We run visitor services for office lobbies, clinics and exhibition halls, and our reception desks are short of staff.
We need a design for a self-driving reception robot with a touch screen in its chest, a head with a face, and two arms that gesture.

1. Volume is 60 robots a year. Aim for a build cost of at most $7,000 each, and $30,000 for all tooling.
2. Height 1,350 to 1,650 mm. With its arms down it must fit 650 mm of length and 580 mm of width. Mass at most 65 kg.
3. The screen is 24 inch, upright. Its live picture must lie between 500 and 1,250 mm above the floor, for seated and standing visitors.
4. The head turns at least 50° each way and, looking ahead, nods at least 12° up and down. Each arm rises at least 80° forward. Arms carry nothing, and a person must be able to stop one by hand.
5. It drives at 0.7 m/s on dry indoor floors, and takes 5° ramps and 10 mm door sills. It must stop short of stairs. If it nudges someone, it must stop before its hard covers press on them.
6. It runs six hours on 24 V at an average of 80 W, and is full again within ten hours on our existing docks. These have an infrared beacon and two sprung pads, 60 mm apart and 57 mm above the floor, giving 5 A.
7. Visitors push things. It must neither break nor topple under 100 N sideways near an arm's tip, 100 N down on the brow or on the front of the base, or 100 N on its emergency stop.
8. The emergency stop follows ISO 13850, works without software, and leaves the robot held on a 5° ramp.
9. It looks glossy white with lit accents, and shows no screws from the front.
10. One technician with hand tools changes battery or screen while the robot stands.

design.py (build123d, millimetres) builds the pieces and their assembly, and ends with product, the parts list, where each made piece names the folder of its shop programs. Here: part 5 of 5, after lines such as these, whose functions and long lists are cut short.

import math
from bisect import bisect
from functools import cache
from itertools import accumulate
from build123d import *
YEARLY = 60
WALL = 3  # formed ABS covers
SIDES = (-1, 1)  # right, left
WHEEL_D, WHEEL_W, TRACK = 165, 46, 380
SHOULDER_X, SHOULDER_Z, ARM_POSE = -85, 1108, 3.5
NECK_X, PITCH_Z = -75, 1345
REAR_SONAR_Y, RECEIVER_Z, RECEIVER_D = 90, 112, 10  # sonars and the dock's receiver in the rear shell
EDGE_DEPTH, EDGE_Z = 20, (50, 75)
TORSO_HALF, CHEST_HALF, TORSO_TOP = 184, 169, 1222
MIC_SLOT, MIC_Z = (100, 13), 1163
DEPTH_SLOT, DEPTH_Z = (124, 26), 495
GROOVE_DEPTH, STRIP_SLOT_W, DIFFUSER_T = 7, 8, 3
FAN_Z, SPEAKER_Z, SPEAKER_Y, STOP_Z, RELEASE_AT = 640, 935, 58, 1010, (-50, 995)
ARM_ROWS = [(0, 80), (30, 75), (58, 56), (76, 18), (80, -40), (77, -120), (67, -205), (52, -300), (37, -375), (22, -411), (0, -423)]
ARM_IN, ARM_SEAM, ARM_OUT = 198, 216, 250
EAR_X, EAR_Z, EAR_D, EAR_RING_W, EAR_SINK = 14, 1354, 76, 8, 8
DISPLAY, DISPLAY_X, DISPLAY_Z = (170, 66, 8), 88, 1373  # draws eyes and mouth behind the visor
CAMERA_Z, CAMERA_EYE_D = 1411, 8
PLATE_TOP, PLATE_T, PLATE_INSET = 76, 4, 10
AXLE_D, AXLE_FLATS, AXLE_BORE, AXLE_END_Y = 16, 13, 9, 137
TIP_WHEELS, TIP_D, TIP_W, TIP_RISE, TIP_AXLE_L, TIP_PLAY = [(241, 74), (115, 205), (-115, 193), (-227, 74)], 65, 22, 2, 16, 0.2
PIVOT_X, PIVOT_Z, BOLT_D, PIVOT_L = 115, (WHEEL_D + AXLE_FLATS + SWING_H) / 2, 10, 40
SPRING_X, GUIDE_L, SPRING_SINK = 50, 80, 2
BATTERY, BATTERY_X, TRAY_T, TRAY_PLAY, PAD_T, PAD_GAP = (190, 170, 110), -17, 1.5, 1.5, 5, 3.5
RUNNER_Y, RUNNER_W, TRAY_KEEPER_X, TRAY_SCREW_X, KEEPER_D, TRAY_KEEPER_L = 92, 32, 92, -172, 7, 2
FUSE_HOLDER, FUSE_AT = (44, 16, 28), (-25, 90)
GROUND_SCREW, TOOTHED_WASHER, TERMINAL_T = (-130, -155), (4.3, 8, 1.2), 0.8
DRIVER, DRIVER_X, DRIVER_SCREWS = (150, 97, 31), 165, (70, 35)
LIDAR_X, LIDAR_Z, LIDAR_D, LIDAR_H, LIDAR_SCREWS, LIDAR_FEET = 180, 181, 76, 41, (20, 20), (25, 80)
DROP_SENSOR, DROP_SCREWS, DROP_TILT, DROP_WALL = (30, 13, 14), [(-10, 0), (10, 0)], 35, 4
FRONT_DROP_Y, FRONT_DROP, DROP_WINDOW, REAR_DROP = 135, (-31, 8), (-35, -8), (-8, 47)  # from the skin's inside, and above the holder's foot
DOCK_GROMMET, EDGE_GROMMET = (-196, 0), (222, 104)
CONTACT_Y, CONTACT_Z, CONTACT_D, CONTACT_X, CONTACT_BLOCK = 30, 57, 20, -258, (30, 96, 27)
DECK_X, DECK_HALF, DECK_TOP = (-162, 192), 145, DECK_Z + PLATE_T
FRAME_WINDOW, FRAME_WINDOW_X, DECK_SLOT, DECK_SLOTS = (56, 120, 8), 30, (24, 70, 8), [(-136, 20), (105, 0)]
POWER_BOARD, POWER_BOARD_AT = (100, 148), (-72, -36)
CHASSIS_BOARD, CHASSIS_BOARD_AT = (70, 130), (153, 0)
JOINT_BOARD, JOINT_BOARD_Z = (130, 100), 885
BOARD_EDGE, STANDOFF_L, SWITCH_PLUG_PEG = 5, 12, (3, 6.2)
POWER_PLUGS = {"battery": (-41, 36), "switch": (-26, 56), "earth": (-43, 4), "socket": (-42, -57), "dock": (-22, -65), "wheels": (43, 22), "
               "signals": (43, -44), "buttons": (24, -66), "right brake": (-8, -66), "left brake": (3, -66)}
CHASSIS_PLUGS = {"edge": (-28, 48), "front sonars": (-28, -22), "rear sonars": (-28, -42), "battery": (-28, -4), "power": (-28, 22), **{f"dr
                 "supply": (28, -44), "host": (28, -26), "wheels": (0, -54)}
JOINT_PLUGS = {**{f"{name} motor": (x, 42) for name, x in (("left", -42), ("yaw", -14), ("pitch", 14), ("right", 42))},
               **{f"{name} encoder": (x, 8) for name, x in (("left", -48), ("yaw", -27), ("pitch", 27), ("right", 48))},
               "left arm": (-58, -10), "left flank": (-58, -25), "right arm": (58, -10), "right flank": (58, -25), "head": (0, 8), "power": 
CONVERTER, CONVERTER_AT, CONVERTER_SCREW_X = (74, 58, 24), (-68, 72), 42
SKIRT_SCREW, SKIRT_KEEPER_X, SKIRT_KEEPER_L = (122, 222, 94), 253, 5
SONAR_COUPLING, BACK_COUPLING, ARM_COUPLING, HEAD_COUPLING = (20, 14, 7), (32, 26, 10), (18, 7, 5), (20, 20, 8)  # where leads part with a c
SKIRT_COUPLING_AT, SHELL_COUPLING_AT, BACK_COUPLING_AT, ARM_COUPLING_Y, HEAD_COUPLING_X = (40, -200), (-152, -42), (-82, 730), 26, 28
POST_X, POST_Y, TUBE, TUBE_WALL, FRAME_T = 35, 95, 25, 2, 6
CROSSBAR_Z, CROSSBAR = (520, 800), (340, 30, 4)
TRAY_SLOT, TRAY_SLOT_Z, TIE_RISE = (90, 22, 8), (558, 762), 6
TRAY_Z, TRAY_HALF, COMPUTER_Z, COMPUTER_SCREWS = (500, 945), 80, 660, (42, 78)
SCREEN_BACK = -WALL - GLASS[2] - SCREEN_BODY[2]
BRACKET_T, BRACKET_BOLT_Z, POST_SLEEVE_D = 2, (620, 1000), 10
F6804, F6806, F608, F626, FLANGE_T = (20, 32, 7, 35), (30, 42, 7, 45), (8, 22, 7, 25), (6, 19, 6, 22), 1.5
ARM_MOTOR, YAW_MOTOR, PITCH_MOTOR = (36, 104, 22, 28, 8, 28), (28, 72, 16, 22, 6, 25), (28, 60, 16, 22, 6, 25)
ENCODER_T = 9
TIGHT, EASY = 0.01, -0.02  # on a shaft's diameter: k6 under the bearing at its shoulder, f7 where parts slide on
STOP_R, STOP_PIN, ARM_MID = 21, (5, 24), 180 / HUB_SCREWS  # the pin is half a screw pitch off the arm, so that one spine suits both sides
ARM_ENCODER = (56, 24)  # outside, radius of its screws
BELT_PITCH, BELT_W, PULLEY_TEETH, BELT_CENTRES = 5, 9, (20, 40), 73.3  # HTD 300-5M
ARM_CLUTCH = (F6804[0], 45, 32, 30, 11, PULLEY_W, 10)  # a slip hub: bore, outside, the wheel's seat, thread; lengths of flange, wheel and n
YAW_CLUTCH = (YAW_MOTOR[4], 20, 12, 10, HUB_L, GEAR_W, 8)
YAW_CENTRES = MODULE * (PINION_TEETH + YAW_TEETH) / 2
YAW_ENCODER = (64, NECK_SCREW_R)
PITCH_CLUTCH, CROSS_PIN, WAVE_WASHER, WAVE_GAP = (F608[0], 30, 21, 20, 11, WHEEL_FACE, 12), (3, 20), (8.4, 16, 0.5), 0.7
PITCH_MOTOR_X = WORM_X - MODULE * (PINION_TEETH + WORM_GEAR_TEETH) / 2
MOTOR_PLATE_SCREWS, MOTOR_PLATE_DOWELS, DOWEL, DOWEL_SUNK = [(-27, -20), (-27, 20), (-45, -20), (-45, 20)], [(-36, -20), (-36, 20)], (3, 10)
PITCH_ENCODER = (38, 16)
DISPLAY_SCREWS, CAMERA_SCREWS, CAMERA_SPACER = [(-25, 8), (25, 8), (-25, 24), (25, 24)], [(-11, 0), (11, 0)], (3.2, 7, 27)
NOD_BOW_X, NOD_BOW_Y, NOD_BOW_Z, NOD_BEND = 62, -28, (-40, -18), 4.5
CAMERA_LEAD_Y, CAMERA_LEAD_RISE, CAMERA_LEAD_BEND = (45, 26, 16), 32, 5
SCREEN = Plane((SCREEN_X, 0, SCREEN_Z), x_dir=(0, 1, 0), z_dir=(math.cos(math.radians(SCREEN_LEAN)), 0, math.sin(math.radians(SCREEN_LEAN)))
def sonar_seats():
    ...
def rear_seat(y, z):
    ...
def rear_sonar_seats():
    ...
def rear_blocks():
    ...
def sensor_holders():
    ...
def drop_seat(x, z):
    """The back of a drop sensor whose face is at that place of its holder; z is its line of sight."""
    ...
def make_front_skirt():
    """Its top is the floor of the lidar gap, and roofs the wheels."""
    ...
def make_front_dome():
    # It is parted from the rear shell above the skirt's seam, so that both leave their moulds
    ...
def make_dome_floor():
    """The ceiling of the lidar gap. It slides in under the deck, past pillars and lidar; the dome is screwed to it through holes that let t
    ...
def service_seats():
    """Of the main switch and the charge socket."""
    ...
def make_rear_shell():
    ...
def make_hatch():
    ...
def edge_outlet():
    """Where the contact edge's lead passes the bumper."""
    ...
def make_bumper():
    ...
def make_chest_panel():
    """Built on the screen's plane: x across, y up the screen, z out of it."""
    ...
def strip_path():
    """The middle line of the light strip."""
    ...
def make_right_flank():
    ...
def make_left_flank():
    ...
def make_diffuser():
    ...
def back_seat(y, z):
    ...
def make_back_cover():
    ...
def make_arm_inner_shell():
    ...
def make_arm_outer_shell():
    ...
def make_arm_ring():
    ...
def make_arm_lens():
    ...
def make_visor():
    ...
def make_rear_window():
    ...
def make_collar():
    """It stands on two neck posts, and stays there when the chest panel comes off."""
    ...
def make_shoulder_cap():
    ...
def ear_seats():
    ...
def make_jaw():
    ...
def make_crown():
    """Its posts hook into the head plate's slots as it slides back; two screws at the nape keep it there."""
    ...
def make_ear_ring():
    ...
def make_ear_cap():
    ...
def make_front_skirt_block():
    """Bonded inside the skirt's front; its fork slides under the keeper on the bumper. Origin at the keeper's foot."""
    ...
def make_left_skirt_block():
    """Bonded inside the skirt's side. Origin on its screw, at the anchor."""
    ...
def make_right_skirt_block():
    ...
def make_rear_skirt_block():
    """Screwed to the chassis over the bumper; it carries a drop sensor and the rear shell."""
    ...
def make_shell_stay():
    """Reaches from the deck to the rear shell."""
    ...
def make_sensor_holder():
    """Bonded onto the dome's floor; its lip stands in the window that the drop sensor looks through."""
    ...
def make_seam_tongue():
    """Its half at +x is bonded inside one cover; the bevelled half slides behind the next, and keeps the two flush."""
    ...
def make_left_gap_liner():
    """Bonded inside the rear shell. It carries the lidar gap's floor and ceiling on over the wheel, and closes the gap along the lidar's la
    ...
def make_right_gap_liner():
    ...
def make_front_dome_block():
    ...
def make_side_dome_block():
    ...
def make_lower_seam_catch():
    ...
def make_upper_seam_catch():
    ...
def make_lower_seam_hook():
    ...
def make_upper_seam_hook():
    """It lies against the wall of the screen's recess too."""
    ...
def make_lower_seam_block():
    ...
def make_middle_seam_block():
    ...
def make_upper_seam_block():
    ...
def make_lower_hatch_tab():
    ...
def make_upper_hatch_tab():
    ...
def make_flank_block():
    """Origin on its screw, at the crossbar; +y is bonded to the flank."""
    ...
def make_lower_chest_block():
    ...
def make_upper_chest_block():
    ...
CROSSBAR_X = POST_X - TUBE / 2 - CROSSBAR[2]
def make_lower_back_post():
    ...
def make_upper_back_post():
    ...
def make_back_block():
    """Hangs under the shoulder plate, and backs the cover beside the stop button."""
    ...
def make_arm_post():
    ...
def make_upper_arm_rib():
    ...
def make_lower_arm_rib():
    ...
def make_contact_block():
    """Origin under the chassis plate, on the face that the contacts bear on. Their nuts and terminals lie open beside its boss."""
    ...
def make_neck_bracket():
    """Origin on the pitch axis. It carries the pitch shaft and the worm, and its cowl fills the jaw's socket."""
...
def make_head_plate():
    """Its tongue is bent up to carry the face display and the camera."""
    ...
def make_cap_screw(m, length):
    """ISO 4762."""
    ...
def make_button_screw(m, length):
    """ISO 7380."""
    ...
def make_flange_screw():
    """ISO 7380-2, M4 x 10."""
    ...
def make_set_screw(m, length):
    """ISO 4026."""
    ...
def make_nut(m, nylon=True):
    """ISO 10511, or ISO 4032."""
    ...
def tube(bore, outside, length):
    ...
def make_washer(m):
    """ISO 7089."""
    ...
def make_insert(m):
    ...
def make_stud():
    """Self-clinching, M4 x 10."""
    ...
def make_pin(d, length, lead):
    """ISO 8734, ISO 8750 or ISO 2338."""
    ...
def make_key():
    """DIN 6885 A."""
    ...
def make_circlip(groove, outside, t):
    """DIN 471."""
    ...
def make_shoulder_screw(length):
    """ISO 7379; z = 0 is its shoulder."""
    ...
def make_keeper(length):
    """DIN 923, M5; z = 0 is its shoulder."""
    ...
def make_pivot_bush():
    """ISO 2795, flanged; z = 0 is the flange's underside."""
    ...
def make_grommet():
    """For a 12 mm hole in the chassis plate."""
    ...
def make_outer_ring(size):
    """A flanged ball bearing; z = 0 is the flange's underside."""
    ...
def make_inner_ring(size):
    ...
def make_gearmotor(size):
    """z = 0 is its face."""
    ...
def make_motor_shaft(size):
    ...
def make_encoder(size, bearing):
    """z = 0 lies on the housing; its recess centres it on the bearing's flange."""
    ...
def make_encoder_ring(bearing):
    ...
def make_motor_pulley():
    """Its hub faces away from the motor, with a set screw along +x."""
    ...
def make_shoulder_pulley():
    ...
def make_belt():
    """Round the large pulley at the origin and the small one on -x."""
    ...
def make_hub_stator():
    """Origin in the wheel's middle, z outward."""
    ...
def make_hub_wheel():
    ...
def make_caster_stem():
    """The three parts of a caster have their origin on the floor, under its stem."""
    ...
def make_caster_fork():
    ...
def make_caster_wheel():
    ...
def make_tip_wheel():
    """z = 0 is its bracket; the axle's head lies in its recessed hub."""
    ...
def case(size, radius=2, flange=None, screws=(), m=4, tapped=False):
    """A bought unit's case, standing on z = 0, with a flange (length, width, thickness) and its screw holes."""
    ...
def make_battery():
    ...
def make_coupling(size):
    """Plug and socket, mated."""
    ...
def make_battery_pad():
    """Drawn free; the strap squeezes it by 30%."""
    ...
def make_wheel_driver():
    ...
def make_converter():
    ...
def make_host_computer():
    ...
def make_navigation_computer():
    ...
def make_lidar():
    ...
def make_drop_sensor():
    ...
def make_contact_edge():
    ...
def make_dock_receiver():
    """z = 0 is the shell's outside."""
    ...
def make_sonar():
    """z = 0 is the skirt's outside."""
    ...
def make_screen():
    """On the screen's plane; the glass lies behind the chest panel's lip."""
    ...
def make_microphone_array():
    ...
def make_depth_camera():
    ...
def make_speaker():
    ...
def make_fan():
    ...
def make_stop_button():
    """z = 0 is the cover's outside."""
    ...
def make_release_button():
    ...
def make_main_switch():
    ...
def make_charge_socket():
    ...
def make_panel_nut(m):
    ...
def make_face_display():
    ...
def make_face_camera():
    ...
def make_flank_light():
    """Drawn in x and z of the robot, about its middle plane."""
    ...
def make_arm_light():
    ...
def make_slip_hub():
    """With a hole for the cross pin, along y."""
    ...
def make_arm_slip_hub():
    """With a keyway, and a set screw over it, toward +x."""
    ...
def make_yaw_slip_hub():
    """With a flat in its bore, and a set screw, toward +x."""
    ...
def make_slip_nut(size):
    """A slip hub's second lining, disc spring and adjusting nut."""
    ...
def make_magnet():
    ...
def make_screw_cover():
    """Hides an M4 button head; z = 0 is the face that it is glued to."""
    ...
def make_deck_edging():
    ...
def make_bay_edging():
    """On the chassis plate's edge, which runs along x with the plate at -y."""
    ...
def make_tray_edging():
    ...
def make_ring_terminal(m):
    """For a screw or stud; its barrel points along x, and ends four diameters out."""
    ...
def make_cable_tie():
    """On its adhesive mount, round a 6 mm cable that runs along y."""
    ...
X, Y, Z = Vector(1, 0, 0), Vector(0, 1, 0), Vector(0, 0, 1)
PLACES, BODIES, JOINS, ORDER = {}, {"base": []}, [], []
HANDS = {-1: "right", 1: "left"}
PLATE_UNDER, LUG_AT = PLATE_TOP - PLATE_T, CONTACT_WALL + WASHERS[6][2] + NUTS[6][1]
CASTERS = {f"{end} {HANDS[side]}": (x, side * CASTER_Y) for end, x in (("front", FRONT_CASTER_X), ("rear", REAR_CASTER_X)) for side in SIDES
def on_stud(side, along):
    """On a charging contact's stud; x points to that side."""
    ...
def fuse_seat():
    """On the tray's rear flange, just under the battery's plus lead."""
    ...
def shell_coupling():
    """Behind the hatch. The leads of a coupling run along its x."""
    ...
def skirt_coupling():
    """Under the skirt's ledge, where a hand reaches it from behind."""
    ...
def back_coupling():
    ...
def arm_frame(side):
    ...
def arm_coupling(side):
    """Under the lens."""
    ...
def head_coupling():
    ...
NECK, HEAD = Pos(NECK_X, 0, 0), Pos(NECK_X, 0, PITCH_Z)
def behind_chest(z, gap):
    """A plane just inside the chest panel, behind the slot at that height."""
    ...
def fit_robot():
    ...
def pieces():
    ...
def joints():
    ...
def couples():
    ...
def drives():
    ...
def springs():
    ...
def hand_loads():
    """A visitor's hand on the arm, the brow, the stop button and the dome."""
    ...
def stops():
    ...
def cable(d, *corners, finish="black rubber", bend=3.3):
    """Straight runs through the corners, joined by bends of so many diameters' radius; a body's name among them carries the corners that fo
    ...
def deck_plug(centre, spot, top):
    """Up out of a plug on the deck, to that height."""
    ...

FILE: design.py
def power_plug(name, top, dx=0, dy=0):
    return deck_plug((POWER_BOARD_AT[0] + dx, POWER_BOARD_AT[1] + dy), POWER_PLUGS[name], top)


def chassis_plug(name, top):
    return deck_plug(CHASSIS_BOARD_AT, CHASSIS_PLUGS[name], top)


def joint_plug(name, x):
    """Back out of a plug on the joint board, to that x."""
    across_board, up = JOINT_PLUGS[name]
    return [(at, -across_board, JOINT_BOARD_Z + up) for at in (CROSSBAR_X + CROSSBAR[2] + 2 - STANDOFF_L - 1.6, x)]


def into(frame, x, y, z0, z1):
    """The last run, along a frame's z."""
    return [((frame.location if isinstance(frame, Plane) else frame) * Pos(x, y, z)).position for z in (z0, z1)]


def lead_end(frame, size, way, y=0, run=14):
    """The last run into one end of a coupling or holder."""
    return [((frame.location if isinstance(frame, Plane) else frame) * Pos(way * (size[0] / 2 + reach), y, size[2] / 2)).position for reach in (run, 0)]


def supply_cables():
    red, back, tied, top = "red rubber", BATTERY_X - BATTERY[0] / 2, CROSSBAR_X - TIE_RISE, DECK_TOP + CONVERTER[2]
    switch, charger = service_seats()
    low, driver, slot_x = COMPUTER_Z - 72, PLATE_TOP + DRIVER[2], DECK_SLOTS[0][0]
    (ground_x, ground_y), barrel = GROUND_SCREW, PLATE_TOP + TOOTHED_WASHER[2] + 2.5
    fuse_in, fuse_out = (lead_end(fuse_seat(), FUSE_HOLDER, way, run=15) for way in SIDES)
    found = [cable(4, (back, fuse_in[0].Y, FUSE_AT[1] + 32), fuse_in[0] + Z * 32, *fuse_in, finish=red),  # battery to fuse
             cable(4, *power_plug("battery", 285, dy=3.6), (slot_x - 4, 12, 285), (slot_x - 4, 12, 200), *fuse_out, finish=red),
             cable(4, *power_plug("battery", 275, dy=-3.6), (slot_x - 4, -4, 275), (slot_x - 4, -4, 175), (back, -4, 175)),  # return to the battery
             cable(3, *power_plug("earth", 270), (-146, -122, 270), (-146, -122, 180), (-100, ground_y, 130), (-100, ground_y, barrel), (ground_x + 16, ground_y, barrel)),  # minus to the chassis
             # The leads of switch and socket stay on the rear shell, and are plugged in through the hatch.
             *[cable(4, *power_plug("switch", 296 + 4 * s, dx=2.85 * s), (-176, -18 + 4 * s, 296 + 4 * s), (-176, -18 + 4 * s, 170), *into(switch, -4 * s, 0, -60, -18), finish=red) for s in SIDES],
             cable(5, *power_plug("socket", 312), (-172, 45, 312), (-172, 45, 170), *into(charger, 0, 0, -60, -14)),
             cable(6, *power_plug("wheels", 285), (14, -20, 285), (14, -20, 214), (122, -38, 214), (122, -38, driver)),
             cable(6, *power_plug("joints", 320), (tied, POST_Y, 430), (tied, POST_Y, 830), (-30, 78, 870), *joint_plug("power", -30)[::-1]),
             cable(5, *power_plug("converter", 305), (-48, 55, 305), (-48, 55, top)),
             cable(4, (-85, 85, top), (-85, 85, 330), (-15, 70, 380), (0, 40, 480), (0, 40, low)),  # 12 V to the host
             cable(4, (-75, 85, top), (-75, 85, 320), (38, 40, 420), (38, 40, low)),  # 12 V to the navigation computer
             cable(5, (-65, 85, top), (-65, 85, 310), (80, 55, 400), *into(SCREEN, 40, -232, -75, SCREEN_BACK)),  # 12 V to the screen
             cable(4, *chassis_plug("supply", 290), (10, 60, 300), (-55, 85, 300), (-55, 85, top))]
    for s, hand in HANDS.items():
        x, lug, axle = DOCK_GROMMET[0] + 1.6 * s, on_stud(s, LUG_AT).from_local_coords((24, 0, 2.5)), WHEEL_D / 2
        found += [cable(3, *power_plug("dock", 282, dx=2 * s), (2 * s - 143, -129, 282), (2 * s - 143, -129, 185), (x, -118, 130), (x, -118, 86), (x, 0, 86), (x, 0, CONTACT_Z),
                        (x, lug.Y + 11 * s, CONTACT_Z), lug + Y * 11 * s, lug),
                  cable(6, (115, DRIVER[1] / 2 * s, 97), (115, 104 * s, 97), (115, 104 * s, 140), (-1.5, 117 * s, 140), f"{hand} swing arm", (-1.5, 117 * s, axle), (-1.5, AXLE_END_Y * s, axle)),  # driver to hub motor
                  cable(3, *power_plug(f"{hand} brake", 325), (12, 50 * s, 325), (12, 50 * s, 206), (12, 108 * s, 206), (4, 125 * s, 150), f"{hand} swing arm", (3, 125 * s, axle), (3, AXLE_END_Y * s, axle))]
    return found


def back_cables():
    """The back cover's leads meet in one coupling; the two that reach it hang in loops, so that the cover draws back far enough for a hand."""
    tied, end = CROSSBAR_X - TIE_RISE, lambda way, y, run=14: lead_end(back_coupling(), BACK_COUPLING, way, y, run)
    inside = lambda y, z, depth: back_seat(y, z).offset(-depth).origin
    return [cable(6, *power_plug("buttons", 340), (tied, -POST_Y, 440), (tied, -POST_Y, 850), (-12, -135, 850), (-12, -135, 585), *end(-1, -6, 130)),
            cable(4, (-7.5, -35, 715), (-25, -35, 715), (-22, -45, 570), *end(-1, 6, 145)),
            cable(4, *end(1, -3, 20)[::-1], inside(-84, 830, 20), inside(0, 900, 36), *into(back_seat(0, STOP_Z), 0, 0, -56, -36)),
            cable(4, *end(1, -10, 20)[::-1], inside(-96, 930, 30), *into(back_seat(*RELEASE_AT), 0, 0, -50, -30)),
            *[cable(3, *end(1, 4 * s - 2.5, 20)[::-1], inside(-78, 826, 24), inside(SPEAKER_Y * s, 870, 45), *into(back_seat(SPEAKER_Y * s, SPEAKER_Z), 0, 0, -45, -WALL - 24)) for s in SIDES],
            cable(3, *end(1, 9)[::-1], inside(0, 760, 13), back_seat(0, FAN_Z).from_local_coords((0, 30, -WALL - 10)))]


def sonar_cables():
    """The sonars of each cover hang on one lead, and the dock's receiver on the rear one."""
    port = lambda seat, x: into(seat, x, 0, -34, -WALL - 9.6)
    front, (right, left) = sonar_seats(), rear_sonar_seats()
    rear = [left, rear_seat(0, RECEIVER_Z), right]
    links = [cable(3, *port(a, 4)[::-1], *port(b, -4)) for row in (front, rear) for a, b in zip(row, row[1:])]
    skirt, shell = ([lead_end(frame, SONAR_COUPLING, way) for way in SIDES] for frame in (skirt_coupling(), shell_coupling()))
    return links + [cable(3, *port(front[0], -4)[::-1], (120, -190, 190), *skirt[1]),
                    cable(3, *chassis_plug("front sonars", 266), (104, -18, 266), (104, -18, 196), (104, -165, 196), (14, -165, 196), *skirt[0]),
                    cable(3, *port(right, 4)[::-1], (-195, -50, 215), *shell[0]),
                    cable(3, *chassis_plug("rear sonars", 330), (-60, -62, 330), (shell[1][0].X, shell[1][0].Y, 300), *shell[1])]

def sensor_cables():
    low, high, (edge_x, edge_y), edge_z = COMPUTER_Z - 72, COMPUTER_Z + 72, EDGE_GROMMET, sum(EDGE_Z) / 2
    found = [cable(4, *chassis_plug("wheels", 275), (104, -30, 275), (104, -30, PLATE_TOP + DRIVER[2])),
             cable(4, *chassis_plug("host", 300), (10, -40, 380), (10, -40, low)),
             cable(4, (LIDAR_X, 0, LIDAR_Z), (LIDAR_X, 0, 160), (90, 6, 160), (90, 6, 214), (45, 6, 214), (45, 6, low)),
             cable(5, (5, 0, high), (5, 0, 762), (40, 0, 762), (40, 0, high)),  # host to navigation computer
             cable(6, (4, 16, low), (4, 16, 558), *into(SCREEN, 16, -266, -85, SCREEN_BACK)),
             cable(4, (12, -20, low), (12, -20, 558), (100, -20, 558), *into(behind_chest(DEPTH_Z, 26), -20, 0, -30, 0)),
             cable(3, (14, 25, high), (14, 25, 762), (55, 25, 762), (55, 25, 1066), (36, 25, 1105), *into(behind_chest(MIC_Z, 9.5), 25, 0, -20, 0)),
             cable(4, *chassis_plug("power", 315), *power_plug("signals", 315)[::-1]),
             cable(3, *chassis_plug("battery", 335), (DECK_SLOTS[0][0], 40, 320), (DECK_SLOTS[0][0], 40, 160), (BATTERY_X - BATTERY[0] / 2, 40, 160)),
             cable(3, *chassis_plug("edge", 270), (104, 24, 270), (104, 24, 135), (232, 50, 135), (edge_x, edge_y, 110), (edge_x, edge_y, edge_z), edge_outlet().origin),
             cable(4, *joint_plug("host", -18), (-18, -40, 800), (8, -40, 765), (8, -40, high))]
    for k, (s, holder, block) in enumerate(zip(SIDES, sensor_holders(), rear_blocks())):
        front, rear = (lead_end(frame * drop_seat(*face).location, DROP_SENSOR, -s) for frame, face in ((holder, FRONT_DROP), (block, REAR_DROP)))
        found += [cable(3, *chassis_plug(f"drop {3 * k}", 276), (212, 80 * s, 276), *front),
                  cable(3, *chassis_plug(f"drop {k + 1}", 284), (100, 160 * s, 284), (-136, 131 * s, 266), (-136, 131 * s, 180), (-170, 172 * s, 150), *rear)]
    return found


def joint_cables():
    found, motor_x = [], SHOULDER_X - BELT_CENTRES + ARM_MOTOR[0] / 2 - 1.5
    for s, hand in HANDS.items():
        arm, strip = arm_frame(s), strip_path() @ 0.96
        near, far = (lead_end(arm_coupling(s), ARM_COUPLING, way) for way in SIDES)
        found += [cable(4, *joint_plug(f"{hand} motor", -20), (-113, 30 * s, 1030), (-113, 10 * s, SHOULDER_Z), (motor_x, 10 * s, SHOULDER_Z)),
                  cable(3, *joint_plug(f"{hand} encoder", -25), (-58, 70 * s, 1030), (-58, 70 * s, 1088), (-35, 100 * s, 1100), (-35, 144 * s, SHOULDER_Z), (SHOULDER_X + ARM_ENCODER[0] / 2, 144 * s, SHOULDER_Z)),
                  cable(3, *joint_plug(f"{hand} arm", -42), (SHOULDER_X, 70 * s, 1030), (SHOULDER_X, 70 * s, SHOULDER_Z), f"{hand} arm", (SHOULDER_X, 232 * s, SHOULDER_Z), near[0] + Y * 23 * s, *near),
                  cable(3, f"{hand} arm", *far[::-1], *into(arm, 20, 47, 226, ARM_OUT - WALL - 2)),
                  cable(3, *joint_plug(f"{hand} flank", -15), (-15, 145 * s, 900), *[(strip.X, y * s, strip.Y) for y in (152, TORSO_HALF - GROOVE_DEPTH - 2)])]
    return found + [cable(4, *joint_plug("yaw motor", -20), (-60, 36, 1030), (-60, 36, 1086), (NECK_X + YAW_CENTRES, 36, 1086), (NECK_X + YAW_CENTRES, 12.5, 1086)),
                    cable(3, *joint_plug("yaw encoder", -30), (-66, 54, 1030), (-66, 54, 1106), (-66, 30.7, 1106))]


def head_cables():
    """Four leads rise through the sleeve, where they twist, to the coupling on the neck bracket's floor."""
    at = lambda x, y, z: (HEAD * Pos(x, y, z)).position
    up = lambda y: [(NECK_X - 2, y, 1020), "neck", *lead_end(head_coupling(), HEAD_COUPLING, -1, y, HEAD_COUPLING_X - HEAD_COUPLING[0] / 2 + 2)]
    on = lambda y, run=16: ["neck", *lead_end(head_coupling(), HEAD_COUPLING, 1, y, run)[::-1]]
    right, left = (HEAD * seat.location for seat in ear_seats())
    face, lens = DISPLAY_Z - PITCH_Z, DISPLAY_X + CAMERA_SPACER[2] + 4.5
    return [cable(3, *joint_plug("pitch motor", -20), *up(2)),
            cable(3, *joint_plug("pitch encoder", -30), *up(6)),
            cable(3, *joint_plug("head", -36), *up(-6)),
            cable(4, (-2, -15, COMPUTER_Z + 72), (-2, -15, 770), (-50, -6, 850), *up(-2)),
            cable(3, *on(2), at(52, 2, -36), at(PITCH_MOTOR_X + 12.3, 2, -36)),
            cable(3, *on(6), at(52, 12, -45), at(33, 36, -33), at(13.4, 36, -13.4)),
            cable(3, *on(-6), at(52, -12, -40), "head", at(45, -62, -24), *into(right, -1.5, -33, -34, -EAR_SINK)),
            cable(4, *on(-2, 22), at(NOD_BOW_X, NOD_BOW_Y, NOD_BOW_Z[0]), "head", at(NOD_BOW_X, NOD_BOW_Y, NOD_BOW_Z[1]), at(66, -2, 0), at(DISPLAY_X, -2, 0), bend=NOD_BEND),
            cable(3, "head", *[at(DISPLAY_X + 4, CAMERA_LEAD_Y[0], face + DISPLAY[1] / 2 + rise) for rise in (0, CAMERA_LEAD_RISE)],
                  *[at(lens, y, CAMERA_Z - PITCH_Z) for y in CAMERA_LEAD_Y[1:]], bend=CAMERA_LEAD_BEND),  # display to camera
            cable(3, "head", *into(right, 1.5, -33, -EAR_SINK, -26), at(40, -62, -20), at(78, -30, -12), at(78, 30, -12), at(40, 62, -20), *into(left, 0, -33, -26, -EAR_SINK))]


if __name__ == "__main__":
    fit_robot()
    assembly = Compound(children=[
        PLACES["Chassis plate"][0] * make_chassis_plate(),  # Chassis plate-1
        PLACES["Bumper"][0] * make_bumper(),  # Bumper-1
        *[at * make_pivot_fork() for at in PLACES["Pivot fork"]],  # Pivot fork
        *[at * make_swing_arm() for at in PLACES["Swing arm"]],  # Swing arm
        *[at * make_wheel_spring() for at in PLACES["Wheel spring"]],  # Wheel spring
        *[at * make_skirt_anchor() for at in PLACES["Skirt anchor"]],  # Skirt anchor
        *[at * make_tip_bracket() for at in PLACES["Tip bracket"]],  # Tip bracket
        *[at * make_axle_clamp() for at in PLACES["Axle clamp"]],  # Axle clamp
        PLACES["Contact block"][0] * make_contact_block(),  # Contact block-1
        *[at * make_charging_contact() for at in PLACES["Charging contact"]],  # Charging contact
        PLACES["Battery tray"][0] * make_battery_tray(),  # Battery tray-1
        *[at * make_battery_strap() for at in PLACES["Battery strap"]],  # Battery strap
        PLACES["Lidar bracket"][0] * make_lidar_bracket(),  # Lidar bracket-1
        *[at * make_pillar() for at in PLACES["Pillar"]],  # Pillar
        PLACES["Deck"][0] * make_deck(),  # Deck-1
        *[at * make_shell_stay() for at in PLACES["Shell stay"]],  # Shell stay
        PLACES["Power board"][0] * make_power_board(),  # Power board-1
        PLACES["Chassis board"][0] * make_chassis_board(),  # Chassis board-1
        PLACES["Frame foot"][0] * make_frame_foot(),  # Frame foot-1
        *[at * make_frame_post() for at in PLACES["Frame post"]],  # Frame post
        *[at * make_crossbar() for at in PLACES["Crossbar"]],  # Crossbar
        PLACES["Top bar"][0] * make_top_bar(),  # Top bar-1
        PLACES["Computer tray"][0] * make_computer_tray(),  # Computer tray-1
        PLACES["Joint board"][0] * make_joint_board(),  # Joint board-1
        *[at * make_lower_back_post() for at in PLACES["Lower back post"]],  # Lower back post
        *[at * make_upper_back_post() for at in PLACES["Upper back post"]],  # Upper back post
        PLACES["Shoulder plate"][0] * make_shoulder_plate(),  # Shoulder plate-1
        *[at * make_back_block() for at in PLACES["Back block"]],  # Back block
        *[at * make_shoulder_shaft() for at in PLACES["Shoulder shaft"]],  # Shoulder shaft
        *[at * make_shoulder_housing() for at in PLACES["Shoulder housing"]],  # Shoulder housing
        *[at * make_motor_bracket() for at in PLACES["Motor bracket"]],  # Motor bracket
        PLACES["Neck sleeve"][0] * make_neck_sleeve(),  # Neck sleeve-1
        PLACES["Limit plate"][0] * make_limit_plate(),  # Limit plate-1
        PLACES["Yaw gear"][0] * make_yaw_gear(),  # Yaw gear-1
        PLACES["Neck plate"][0] * make_neck_plate(),  # Neck plate-1
        PLACES["Neck housing"][0] * make_neck_housing(),  # Neck housing-1
        PLACES["Yaw pinion"][0] * make_yaw_pinion(),  # Yaw pinion-1
        *[at * make_neck_post() for at in PLACES["Neck post"]],  # Neck post
        PLACES["Dome floor"][0] * make_dome_floor(),  # Dome floor-1
        *[at * make_sensor_holder() for at in PLACES["Sensor holder"]],  # Sensor holder
        *[at * make_seam_tongue() for at in PLACES["Seam tongue"]],  # Seam tongue
        PLACES["Front dome"][0] * make_front_dome(),  # Front dome-1
        *[at * make_front_dome_block() for at in PLACES["Front dome block"]],  # Front dome block
        *[at * make_side_dome_block() for at in PLACES["Side dome block"]],  # Side dome block
        PLACES["Right screen bracket"][0] * make_right_screen_bracket(),  # Right screen bracket-1
        PLACES["Left screen bracket"][0] * make_left_screen_bracket(),  # Left screen bracket-1
        PLACES["Chest panel"][0] * make_chest_panel(),  # Chest panel-1
        *[at * make_lower_chest_block() for at in PLACES["Lower chest block"]],  # Lower chest block
        *[at * make_upper_chest_block() for at in PLACES["Upper chest block"]],  # Upper chest block
        *[at * make_lower_seam_hook() for at in PLACES["Lower seam hook"]],  # Lower seam hook
        *[at * make_upper_seam_hook() for at in PLACES["Upper seam hook"]],  # Upper seam hook
        PLACES["Right flank"][0] * make_right_flank(),  # Right flank-1
        *[at * make_diffuser() for at in PLACES["Diffuser"]],  # Diffuser
        *[at * make_flank_block() for at in PLACES["Flank block"]],  # Flank block
        *[at * make_lower_seam_catch() for at in PLACES["Lower seam catch"]],  # Lower seam catch
        *[at * make_upper_seam_catch() for at in PLACES["Upper seam catch"]],  # Upper seam catch
        *[at * make_lower_seam_block() for at in PLACES["Lower seam block"]],  # Lower seam block
        *[at * make_middle_seam_block() for at in PLACES["Middle seam block"]],  # Middle seam block
        *[at * make_upper_seam_block() for at in PLACES["Upper seam block"]],  # Upper seam block
        *[at * make_shoulder_cap() for at in PLACES["Shoulder cap"]],  # Shoulder cap
        PLACES["Left flank"][0] * make_left_flank(),  # Left flank-1
        PLACES["Collar"][0] * make_collar(),  # Collar-1
        PLACES["Motor plate"][0] * make_motor_plate(),  # Motor plate-1
        PLACES["Neck bracket"][0] * make_neck_bracket(),  # Neck bracket-1
        PLACES["Worm"][0] * make_worm(),  # Worm-1
        PLACES["Worm gear"][0] * make_worm_gear(),  # Worm gear-1
        PLACES["Pinion"][0] * make_pinion(),  # Pinion-1
        PLACES["Worm wheel"][0] * make_worm_wheel(),  # Worm wheel-1
        PLACES["Pitch shaft"][0] * make_pitch_shaft(),  # Pitch shaft-1
        *[at * make_pitch_block() for at in PLACES["Pitch block"]],  # Pitch block
        PLACES["Head plate"][0] * make_head_plate(),  # Head plate-1
        PLACES["Visor"][0] * make_visor(),  # Visor-1
        PLACES["Jaw"][0] * make_jaw(),  # Jaw-1
        *[at * make_ear_ring() for at in PLACES["Ear ring"]],  # Ear ring
        *[at * make_ear_cap() for at in PLACES["Ear cap"]],  # Ear cap
        PLACES["Rear window"][0] * make_rear_window(),  # Rear window-1
        PLACES["Crown"][0] * make_crown(),  # Crown-1
        *[at * make_arm_outer_shell() for at in PLACES["Arm outer shell"]],  # Arm outer shell
        *[at * make_arm_ring() for at in PLACES["Arm ring"]],  # Arm ring
        *[at * make_arm_post() for at in PLACES["Arm post"]],  # Arm post
        *[at * make_upper_arm_rib() for at in PLACES["Upper arm rib"]],  # Upper arm rib
        *[at * make_lower_arm_rib() for at in PLACES["Lower arm rib"]],  # Lower arm rib
        *[at * make_arm_spine() for at in PLACES["Arm spine"]],  # Arm spine
        *[at * make_arm_inner_shell() for at in PLACES["Arm inner shell"]],  # Arm inner shell
        *[at * make_arm_lens() for at in PLACES["Arm lens"]],  # Arm lens
        PLACES["Front skirt"][0] * make_front_skirt(),  # Front skirt-1
        PLACES["Front skirt block"][0] * make_front_skirt_block(),  # Front skirt block-1
        PLACES["Right skirt block"][0] * make_right_skirt_block(),  # Right skirt block-1
        PLACES["Left skirt block"][0] * make_left_skirt_block(),  # Left skirt block-1
        PLACES["Rear shell"][0] * make_rear_shell(),  # Rear shell-1
        PLACES["Right gap liner"][0] * make_right_gap_liner(),  # Right gap liner-1
        PLACES["Left gap liner"][0] * make_left_gap_liner(),  # Left gap liner-1
        *[at * make_rear_skirt_block() for at in PLACES["Rear skirt block"]],  # Rear skirt block
        PLACES["Lower hatch tab"][0] * make_lower_hatch_tab(),  # Lower hatch tab-1
        PLACES["Upper hatch tab"][0] * make_upper_hatch_tab(),  # Upper hatch tab-1
        PLACES["Hatch"][0] * make_hatch(),  # Hatch-1
        PLACES["Back cover"][0] * make_back_cover(),  # Back cover-1
        *[at * make_grommet() for at in PLACES["Grommet"]],  # Grommet
        *[at * make_caster_stem() for at in PLACES["Caster stem"]],  # Caster stem
        *[at * make_caster_fork() for at in PLACES["Caster fork"]],  # Caster fork
        *[at * make_caster_wheel() for at in PLACES["Caster wheel"]],  # Caster wheel
        *[at * make_tip_wheel() for at in PLACES["Tip wheel"]],  # Tip wheel
        *[at * make_shoulder_screw(TIP_AXLE_L) for at in PLACES["Tip axle"]],  # Tip axle
        *[at * make_bay_edging() for at in PLACES["Bay edging"]],  # Bay edging
        PLACES["Contact edge"][0] * make_contact_edge(),  # Contact edge-1
        *[at * make_pivot_bush() for at in PLACES["Pivot bush"]],  # Pivot bush
        *[at * make_shoulder_screw(PIVOT_L) for at in PLACES["Pivot bolt"]],  # Pivot bolt
        *[at * make_shoulder_screw(GUIDE_L) for at in PLACES["Guide bolt"]],  # Guide bolt
        *[at * make_keeper(TRAY_KEEPER_L) for at in PLACES["Tray keeper"]],  # Tray keeper
        PLACES["Skirt keeper"][0] * make_keeper(SKIRT_KEEPER_L),  # Skirt keeper-1
        *[at * make_hub_stator() for at in PLACES["Hub motor stator"]],  # Hub motor stator
        *[at * make_hub_wheel() for at in PLACES["Hub motor wheel"]],  # Hub motor wheel
        *[at * make_drop_sensor() for at in PLACES["Drop sensor"]],  # Drop sensor
        PLACES["Battery"][0] * make_battery(),  # Battery-1
        *[at * make_battery_pad() for at in PLACES["Battery pad"]],  # Battery pad
        PLACES["Toothed washer"][0] * tube(*TOOTHED_WASHER),  # Toothed washer-1
        PLACES["Ring terminal"][0] * make_ring_terminal(4),  # Ring terminal-1
        *[at * make_ring_terminal(6) for at in PLACES["Ring terminal M6"]],  # Ring terminal M6
        PLACES["Fuse holder"][0] * case(FUSE_HOLDER),  # Fuse holder-1
        *[at * make_coupling(SONAR_COUPLING) for at in PLACES["Sonar coupling"]],  # Sonar coupling
        PLACES["Back coupling"][0] * make_coupling(BACK_COUPLING),  # Back coupling-1
        *[at * make_coupling(ARM_COUPLING) for at in PLACES["Arm coupling"]],  # Arm coupling
        PLACES["Head coupling"][0] * make_coupling(HEAD_COUPLING),  # Head coupling-1
        PLACES["Wheel driver"][0] * make_wheel_driver(),  # Wheel driver-1
        PLACES["Lidar"][0] * make_lidar(),  # Lidar-1
        PLACES["Converter"][0] * make_converter(),  # Converter-1
        *[at * make_deck_edging() for at in PLACES["Deck edging"]],  # Deck edging
        *[at * tube(5, POST_SLEEVE_D - 0.05, TUBE) for at in PLACES["Post sleeve"]],  # Post sleeve
        *[at * make_cable_tie() for at in PLACES["Cable tie"]],  # Cable tie
        *[at * make_tray_edging() for at in PLACES["Tray edging"]],  # Tray edging
        PLACES["Navigation computer"][0] * make_navigation_computer(),  # Navigation computer-1
        PLACES["Host computer"][0] * make_host_computer(),  # Host computer-1
        *[at * make_pin(STOP_PIN[0] + TIGHT, STOP_PIN[1], 0.4) for at in PLACES["Stop pin"]],  # Stop pin
        *[at * make_outer_ring(F6804) for at in PLACES["Bearing F6804 outer"]],  # Bearing F6804 outer
        *[at * make_inner_ring(F6804) for at in PLACES["Bearing F6804 inner"]],  # Bearing F6804 inner
        *[at * make_encoder(ARM_ENCODER, F6804) for at in PLACES["Shoulder encoder"]],  # Shoulder encoder
        *[at * make_encoder_ring(F6804) for at in PLACES["Shoulder encoder ring"]],  # Shoulder encoder ring
        *[at * make_key() for at in PLACES["Key"]],  # Key
        *[at * make_arm_slip_hub() for at in PLACES["Arm slip hub"]],  # Arm slip hub
        *[at * make_shoulder_pulley() for at in PLACES["Shoulder pulley"]],  # Shoulder pulley
        *[at * make_slip_nut(ARM_CLUTCH) for at in PLACES["Arm slip nut"]],  # Arm slip nut
        *[at * make_circlip(19, 24, 1.2) for at in PLACES["Circlip 20"]],  # Circlip 20
        *[at * make_gearmotor(ARM_MOTOR) for at in PLACES["Shoulder motor"]],  # Shoulder motor
        *[at * make_motor_shaft(ARM_MOTOR) for at in PLACES["Shoulder motor shaft"]],  # Shoulder motor shaft
        *[at * make_motor_pulley() for at in PLACES["Motor pulley"]],  # Motor pulley
        *[at * make_belt() for at in PLACES["Belt"]],  # Belt
        *[at * make_outer_ring(F6806) for at in PLACES["Bearing F6806 outer"]],  # Bearing F6806 outer
        *[at * make_inner_ring(F6806) for at in PLACES["Bearing F6806 inner"]],  # Bearing F6806 inner
        PLACES["Yaw motor"][0] * make_gearmotor(YAW_MOTOR),  # Yaw motor-1
        PLACES["Yaw motor shaft"][0] * make_motor_shaft(YAW_MOTOR),  # Yaw motor shaft-1
        PLACES["Yaw slip hub"][0] * make_yaw_slip_hub(),  # Yaw slip hub-1
        PLACES["Yaw slip nut"][0] * make_slip_nut(YAW_CLUTCH),  # Yaw slip nut-1
        PLACES["Yaw encoder"][0] * make_encoder(YAW_ENCODER, F6806),  # Yaw encoder-1
        PLACES["Yaw encoder ring"][0] * make_encoder_ring(F6806),  # Yaw encoder ring-1
        PLACES["Circlip 30"][0] * make_circlip(28.6, 35, 1.5),  # Circlip 30-1
        PLACES["Screen"][0] * make_screen(),  # Screen-1
        PLACES["Microphone array"][0] * make_microphone_array(),  # Microphone array-1
        PLACES["Depth camera"][0] * make_depth_camera(),  # Depth camera-1
        *[at * make_flank_light() for at in PLACES["Flank light"]],  # Flank light
        *[at * make_outer_ring(F626) for at in PLACES["Bearing F626 outer"]],  # Bearing F626 outer
        *[at * make_inner_ring(F626) for at in PLACES["Bearing F626 inner"]],  # Bearing F626 inner
        PLACES["Pitch motor"][0] * make_gearmotor(PITCH_MOTOR),  # Pitch motor-1
        PLACES["Pitch motor shaft"][0] * make_motor_shaft(PITCH_MOTOR),  # Pitch motor shaft-1
        *[at * make_outer_ring(F608) for at in PLACES["Bearing F608 outer"]],  # Bearing F608 outer
        *[at * make_inner_ring(F608) for at in PLACES["Bearing F608 inner"]],  # Bearing F608 inner
        PLACES["Slip hub"][0] * make_slip_hub(),  # Slip hub-1
        PLACES["Slip nut"][0] * make_slip_nut(PITCH_CLUTCH),  # Slip nut-1
        *[at * make_pin(CROSS_PIN[0] + 0.08, CROSS_PIN[1], 0.4) for at in PLACES["Cross pin"]],  # Cross pin
        *[at * make_pin(*DOWEL, 0.3) for at in PLACES["Dowel"]],  # Dowel
        *[at * tube(*WAVE_WASHER) for at in PLACES["Wave washer"]],  # Wave washer
        PLACES["Pitch encoder"][0] * make_encoder(PITCH_ENCODER, F608),  # Pitch encoder-1
        PLACES["Pitch encoder ring"][0] * make_encoder_ring(F608),  # Pitch encoder ring-1
        PLACES["Pitch spacer"][0] * tube(8.1, 12, ENCODER_T + 1),  # Pitch spacer-1
        PLACES["Face camera"][0] * make_face_camera(),  # Face camera-1
        *[at * tube(*CAMERA_SPACER) for at in PLACES["Camera spacer"]],  # Camera spacer
        PLACES["Face display"][0] * make_face_display(),  # Face display-1
        *[at * tube(61, 75, 2) for at in PLACES["Ear light"]],  # Ear light
        *[at * make_arm_light() for at in PLACES["Arm light"]],  # Arm light
        *[at * make_sonar() for at in PLACES["Sonar"]],  # Sonar
        PLACES["Dock receiver"][0] * make_dock_receiver(),  # Dock receiver-1
        PLACES["Main switch"][0] * make_main_switch(),  # Main switch-1
        PLACES["Switch nut"][0] * make_panel_nut(20),  # Switch nut-1
        PLACES["Charge socket"][0] * make_charge_socket(),  # Charge socket-1
        *[at * make_panel_nut(16) for at in PLACES["Socket nut"]],  # Socket nut
        *[at * make_speaker() for at in PLACES["Speaker"]],  # Speaker
        PLACES["Fan"][0] * make_fan(),  # Fan-1
        PLACES["Stop button"][0] * make_stop_button(),  # Stop button-1
        PLACES["Button nut"][0] * make_panel_nut(22),  # Button nut-1
        PLACES["Release button"][0] * make_release_button(),  # Release button-1
        *[at * make_insert(3) for at in PLACES["Insert M3"]],  # Insert M3
        *[at * make_insert(4) for at in PLACES["Insert M4"]],  # Insert M4
        *[at * make_nut(4) for at in PLACES["Lock nut M4"]],  # Lock nut M4
        *[at * make_nut(6) for at in PLACES["Lock nut M6"]],  # Lock nut M6
        *[at * make_nut(8) for at in PLACES["Lock nut M8"]],  # Lock nut M8
        *[at * make_nut(10) for at in PLACES["Lock nut M10"]],  # Lock nut M10
        *[at * make_set_screw(4, 5) for at in PLACES["Set screw M4x5"]],  # Set screw M4x5
        *[at * make_set_screw(4, 8) for at in PLACES["Set screw M4x8"]],  # Set screw M4x8
        *[at * make_set_screw(4, 10) for at in PLACES["Set screw M4x10"]],  # Set screw M4x10
        *[at * make_nut(6, nylon=False) for at in PLACES["Nut M6"]],  # Nut M6
        *[at * make_nut(8, nylon=False) for at in PLACES["Nut M8"]],  # Nut M8
        *[at * make_cap_screw(4, 12) for at in PLACES["Cap screw M4x12"]],  # Cap screw M4x12
        *[at * make_cap_screw(4, 16) for at in PLACES["Cap screw M4x16"]],  # Cap screw M4x16
        *[at * make_cap_screw(4, 20) for at in PLACES["Cap screw M4x20"]],  # Cap screw M4x20
        *[at * make_cap_screw(5, 12) for at in PLACES["Cap screw M5x12"]],  # Cap screw M5x12
        *[at * make_cap_screw(5, 16) for at in PLACES["Cap screw M5x16"]],  # Cap screw M5x16
        *[at * make_cap_screw(6, 12) for at in PLACES["Cap screw M6x12"]],  # Cap screw M6x12
        *[at * make_cap_screw(6, 35) for at in PLACES["Cap screw M6x35"]],  # Cap screw M6x35
        *[at * make_cap_screw(8, 20) for at in PLACES["Cap screw M8x20"]],  # Cap screw M8x20
        *[at * make_cap_screw(8, 25) for at in PLACES["Cap screw M8x25"]],  # Cap screw M8x25
        *[at * make_washer(5) for at in PLACES["Washer M5"]],  # Washer M5
        *[at * make_washer(6) for at in PLACES["Washer M6"]],  # Washer M6
        *[at * make_washer(10) for at in PLACES["Washer M10"]],  # Washer M10
        *[at * make_button_screw(3, 6) for at in PLACES["Button screw M3x6"]],  # Button screw M3x6
        *[at * make_button_screw(3, 8) for at in PLACES["Button screw M3x8"]],  # Button screw M3x8
        *[at * make_button_screw(3, 10) for at in PLACES["Button screw M3x10"]],  # Button screw M3x10
        *[at * make_button_screw(3, 16) for at in PLACES["Button screw M3x16"]],  # Button screw M3x16
        *[at * make_button_screw(3, 35) for at in PLACES["Button screw M3x35"]],  # Button screw M3x35
        *[at * make_button_screw(4, 6) for at in PLACES["Button screw M4x6"]],  # Button screw M4x6
        *[at * make_button_screw(4, 8) for at in PLACES["Button screw M4x8"]],  # Button screw M4x8
        *[at * make_button_screw(4, 10) for at in PLACES["Button screw M4x10"]],  # Button screw M4x10
        *[at * make_button_screw(4, 12) for at in PLACES["Button screw M4x12"]],  # Button screw M4x12
        *[at * make_button_screw(4, 16) for at in PLACES["Button screw M4x16"]],  # Button screw M4x16
        *[at * make_button_screw(4, 25) for at in PLACES["Button screw M4x25"]],  # Button screw M4x25
        *[at * make_button_screw(5, 8) for at in PLACES["Button screw M5x8"]],  # Button screw M5x8
        *[at * make_button_screw(6, 8) for at in PLACES["Button screw M6x8"]],  # Button screw M6x8
        *[at * make_flange_screw() for at in PLACES["Flange screw M4x10"]],  # Flange screw M4x10
        *[at * make_stud() for at in PLACES["Stud"]],  # Stud
        *[at * make_magnet() for at in PLACES["Magnet"]],  # Magnet
        *[at * make_screw_cover() for at in PLACES["Screw cover"]],  # Screw cover
        *[at * tube(3, 4.2, STANDOFF_L) for at in PLACES["Standoff"]],  # Standoff
    ])

    product = {
        "name": "Reception robot with chest screen",
        "yearly": YEARLY,
        "pieces": pieces(),
        "bodies": BODIES,
        "joins": JOINS,
        "joints": joints(),
        "stops": stops(),
        "couples": couples(),
        "springs": springs(),
        "drives": drives(),
        "tools": [{"on": f"Arm outer shell-{k}", "at": list((arm_frame(side) * Pos(0, ARM_ROWS[-1][1], ARM_SEAM)).position), "payload_kg": 0} for k, side in enumerate(SIDES, 1)],
        "rolls": {"along": [1, 0, 0], "wheels": [[f"{hand} wheel", f"Hub motor wheel-{k}"] for k, hand in enumerate(HANDS.values(), 1)] + [[f"{name} roller", f"Caster wheel-{k}"] for k, name in enumerate(CASTERS, 1)]},

        # Battery rail, 24 V 20 Ah: a 20 A fuse on the battery's own tray, then the power board. The socket (3 A) and the dock's contacts (5 A) charge it ahead of the main switch,
        #   each through its own diode and fuse: switched off in 7 h and 4 h, and standing by on the dock in 8 h. The main switch cuts all other rails.
        #   A lead ties the chassis plate to minus, over a toothed washer that bites through the paint; one plated screw hole of the power board does so for the deck.
        # Drive rail, 24 V: behind two relays in series. Each coil runs through its own contact of the stop button and its own transistor, which the chassis board switches on again
        #   only after a reset on the screen. A resistor precharges the rail past the second relay, through a third that the button's second contact opens too.
        #   The rail's voltage shows a welded contact. A charger in the socket holds the first relay open.
        #   10 A fuse, wheel driver: both hub motors with their encoders; 4 A a phase at rated torque, 8 A at the peak. It starts at 0.8 m/s2 at most, and drives and turns only with both arms down.
        #   It runs at 0.7 m/s only while lidar, sonars and depth camera see 800 clear. Within 300 of anything in its way, in reverse and turning on the spot, its edge moves at 0.05 m/s at most.
        #   5 A fuse, joint board: an H-bridge for each shoulder motor (limited to 1.9 A), the yaw motor and the pitch motor (1 A each); the four joint encoders;
        #   and from its own 5 V 3 A the flank, arm and ear lights. The worm holds the head without power. A joint whose encoder stalls backs off.
        # Brake rail, 24 V, 2 A fuse, apart from the drive rail: both wheel brakes, 0.4 A each, behind two relays in series, one on each contact of the stop button.
        #   Their springs apply them when either relay drops; while the release button is held, the battery rail lifts them for pushing.
        # Logic rail, 24 V, 7.5 A fuse, not cut by the stop button: the converter.
        #   12 V 6 A: screen, navigation computer (lidar on its USB), host (depth camera, microphones, face display and camera, speakers, fan, and RS-232 to both boards).
        #   5 V 5 A: chassis board (seven sonars, four drop sensors, contact edge, dock receiver, the battery's gauge, the power board's signals, RS-232 to the wheel driver).
        # No power plug fits another's socket.
        "cables": supply_cables() + back_cables() + sonar_cables() + sensor_cables() + joint_cables() + head_cables(),
        "order": ORDER,
        "show": [{"move": {"roll": 500}, "seconds": 1.5},
                 {"light": True, "seconds": 0.3},
                 {"move": {"head pitch": 14, "right shoulder": 20, "left shoulder": 20}, "seconds": 0.7},
                 {"move": {"head pitch": -8, "head yaw": -45, "right shoulder": 75, "left shoulder": -15}, "seconds": 1.3},
                 {"move": {"head pitch": 0, "head yaw": 45, "right shoulder": 0, "left shoulder": 70}, "seconds": 1.9},
                 {"move": {"head yaw": 0, "left shoulder": 0}, "seconds": 1.6}],
        "spec": {"grams": 52000, "volts": 24, "watts": 80, "run_hours": 6,
                 "loads": hand_loads()},
    }
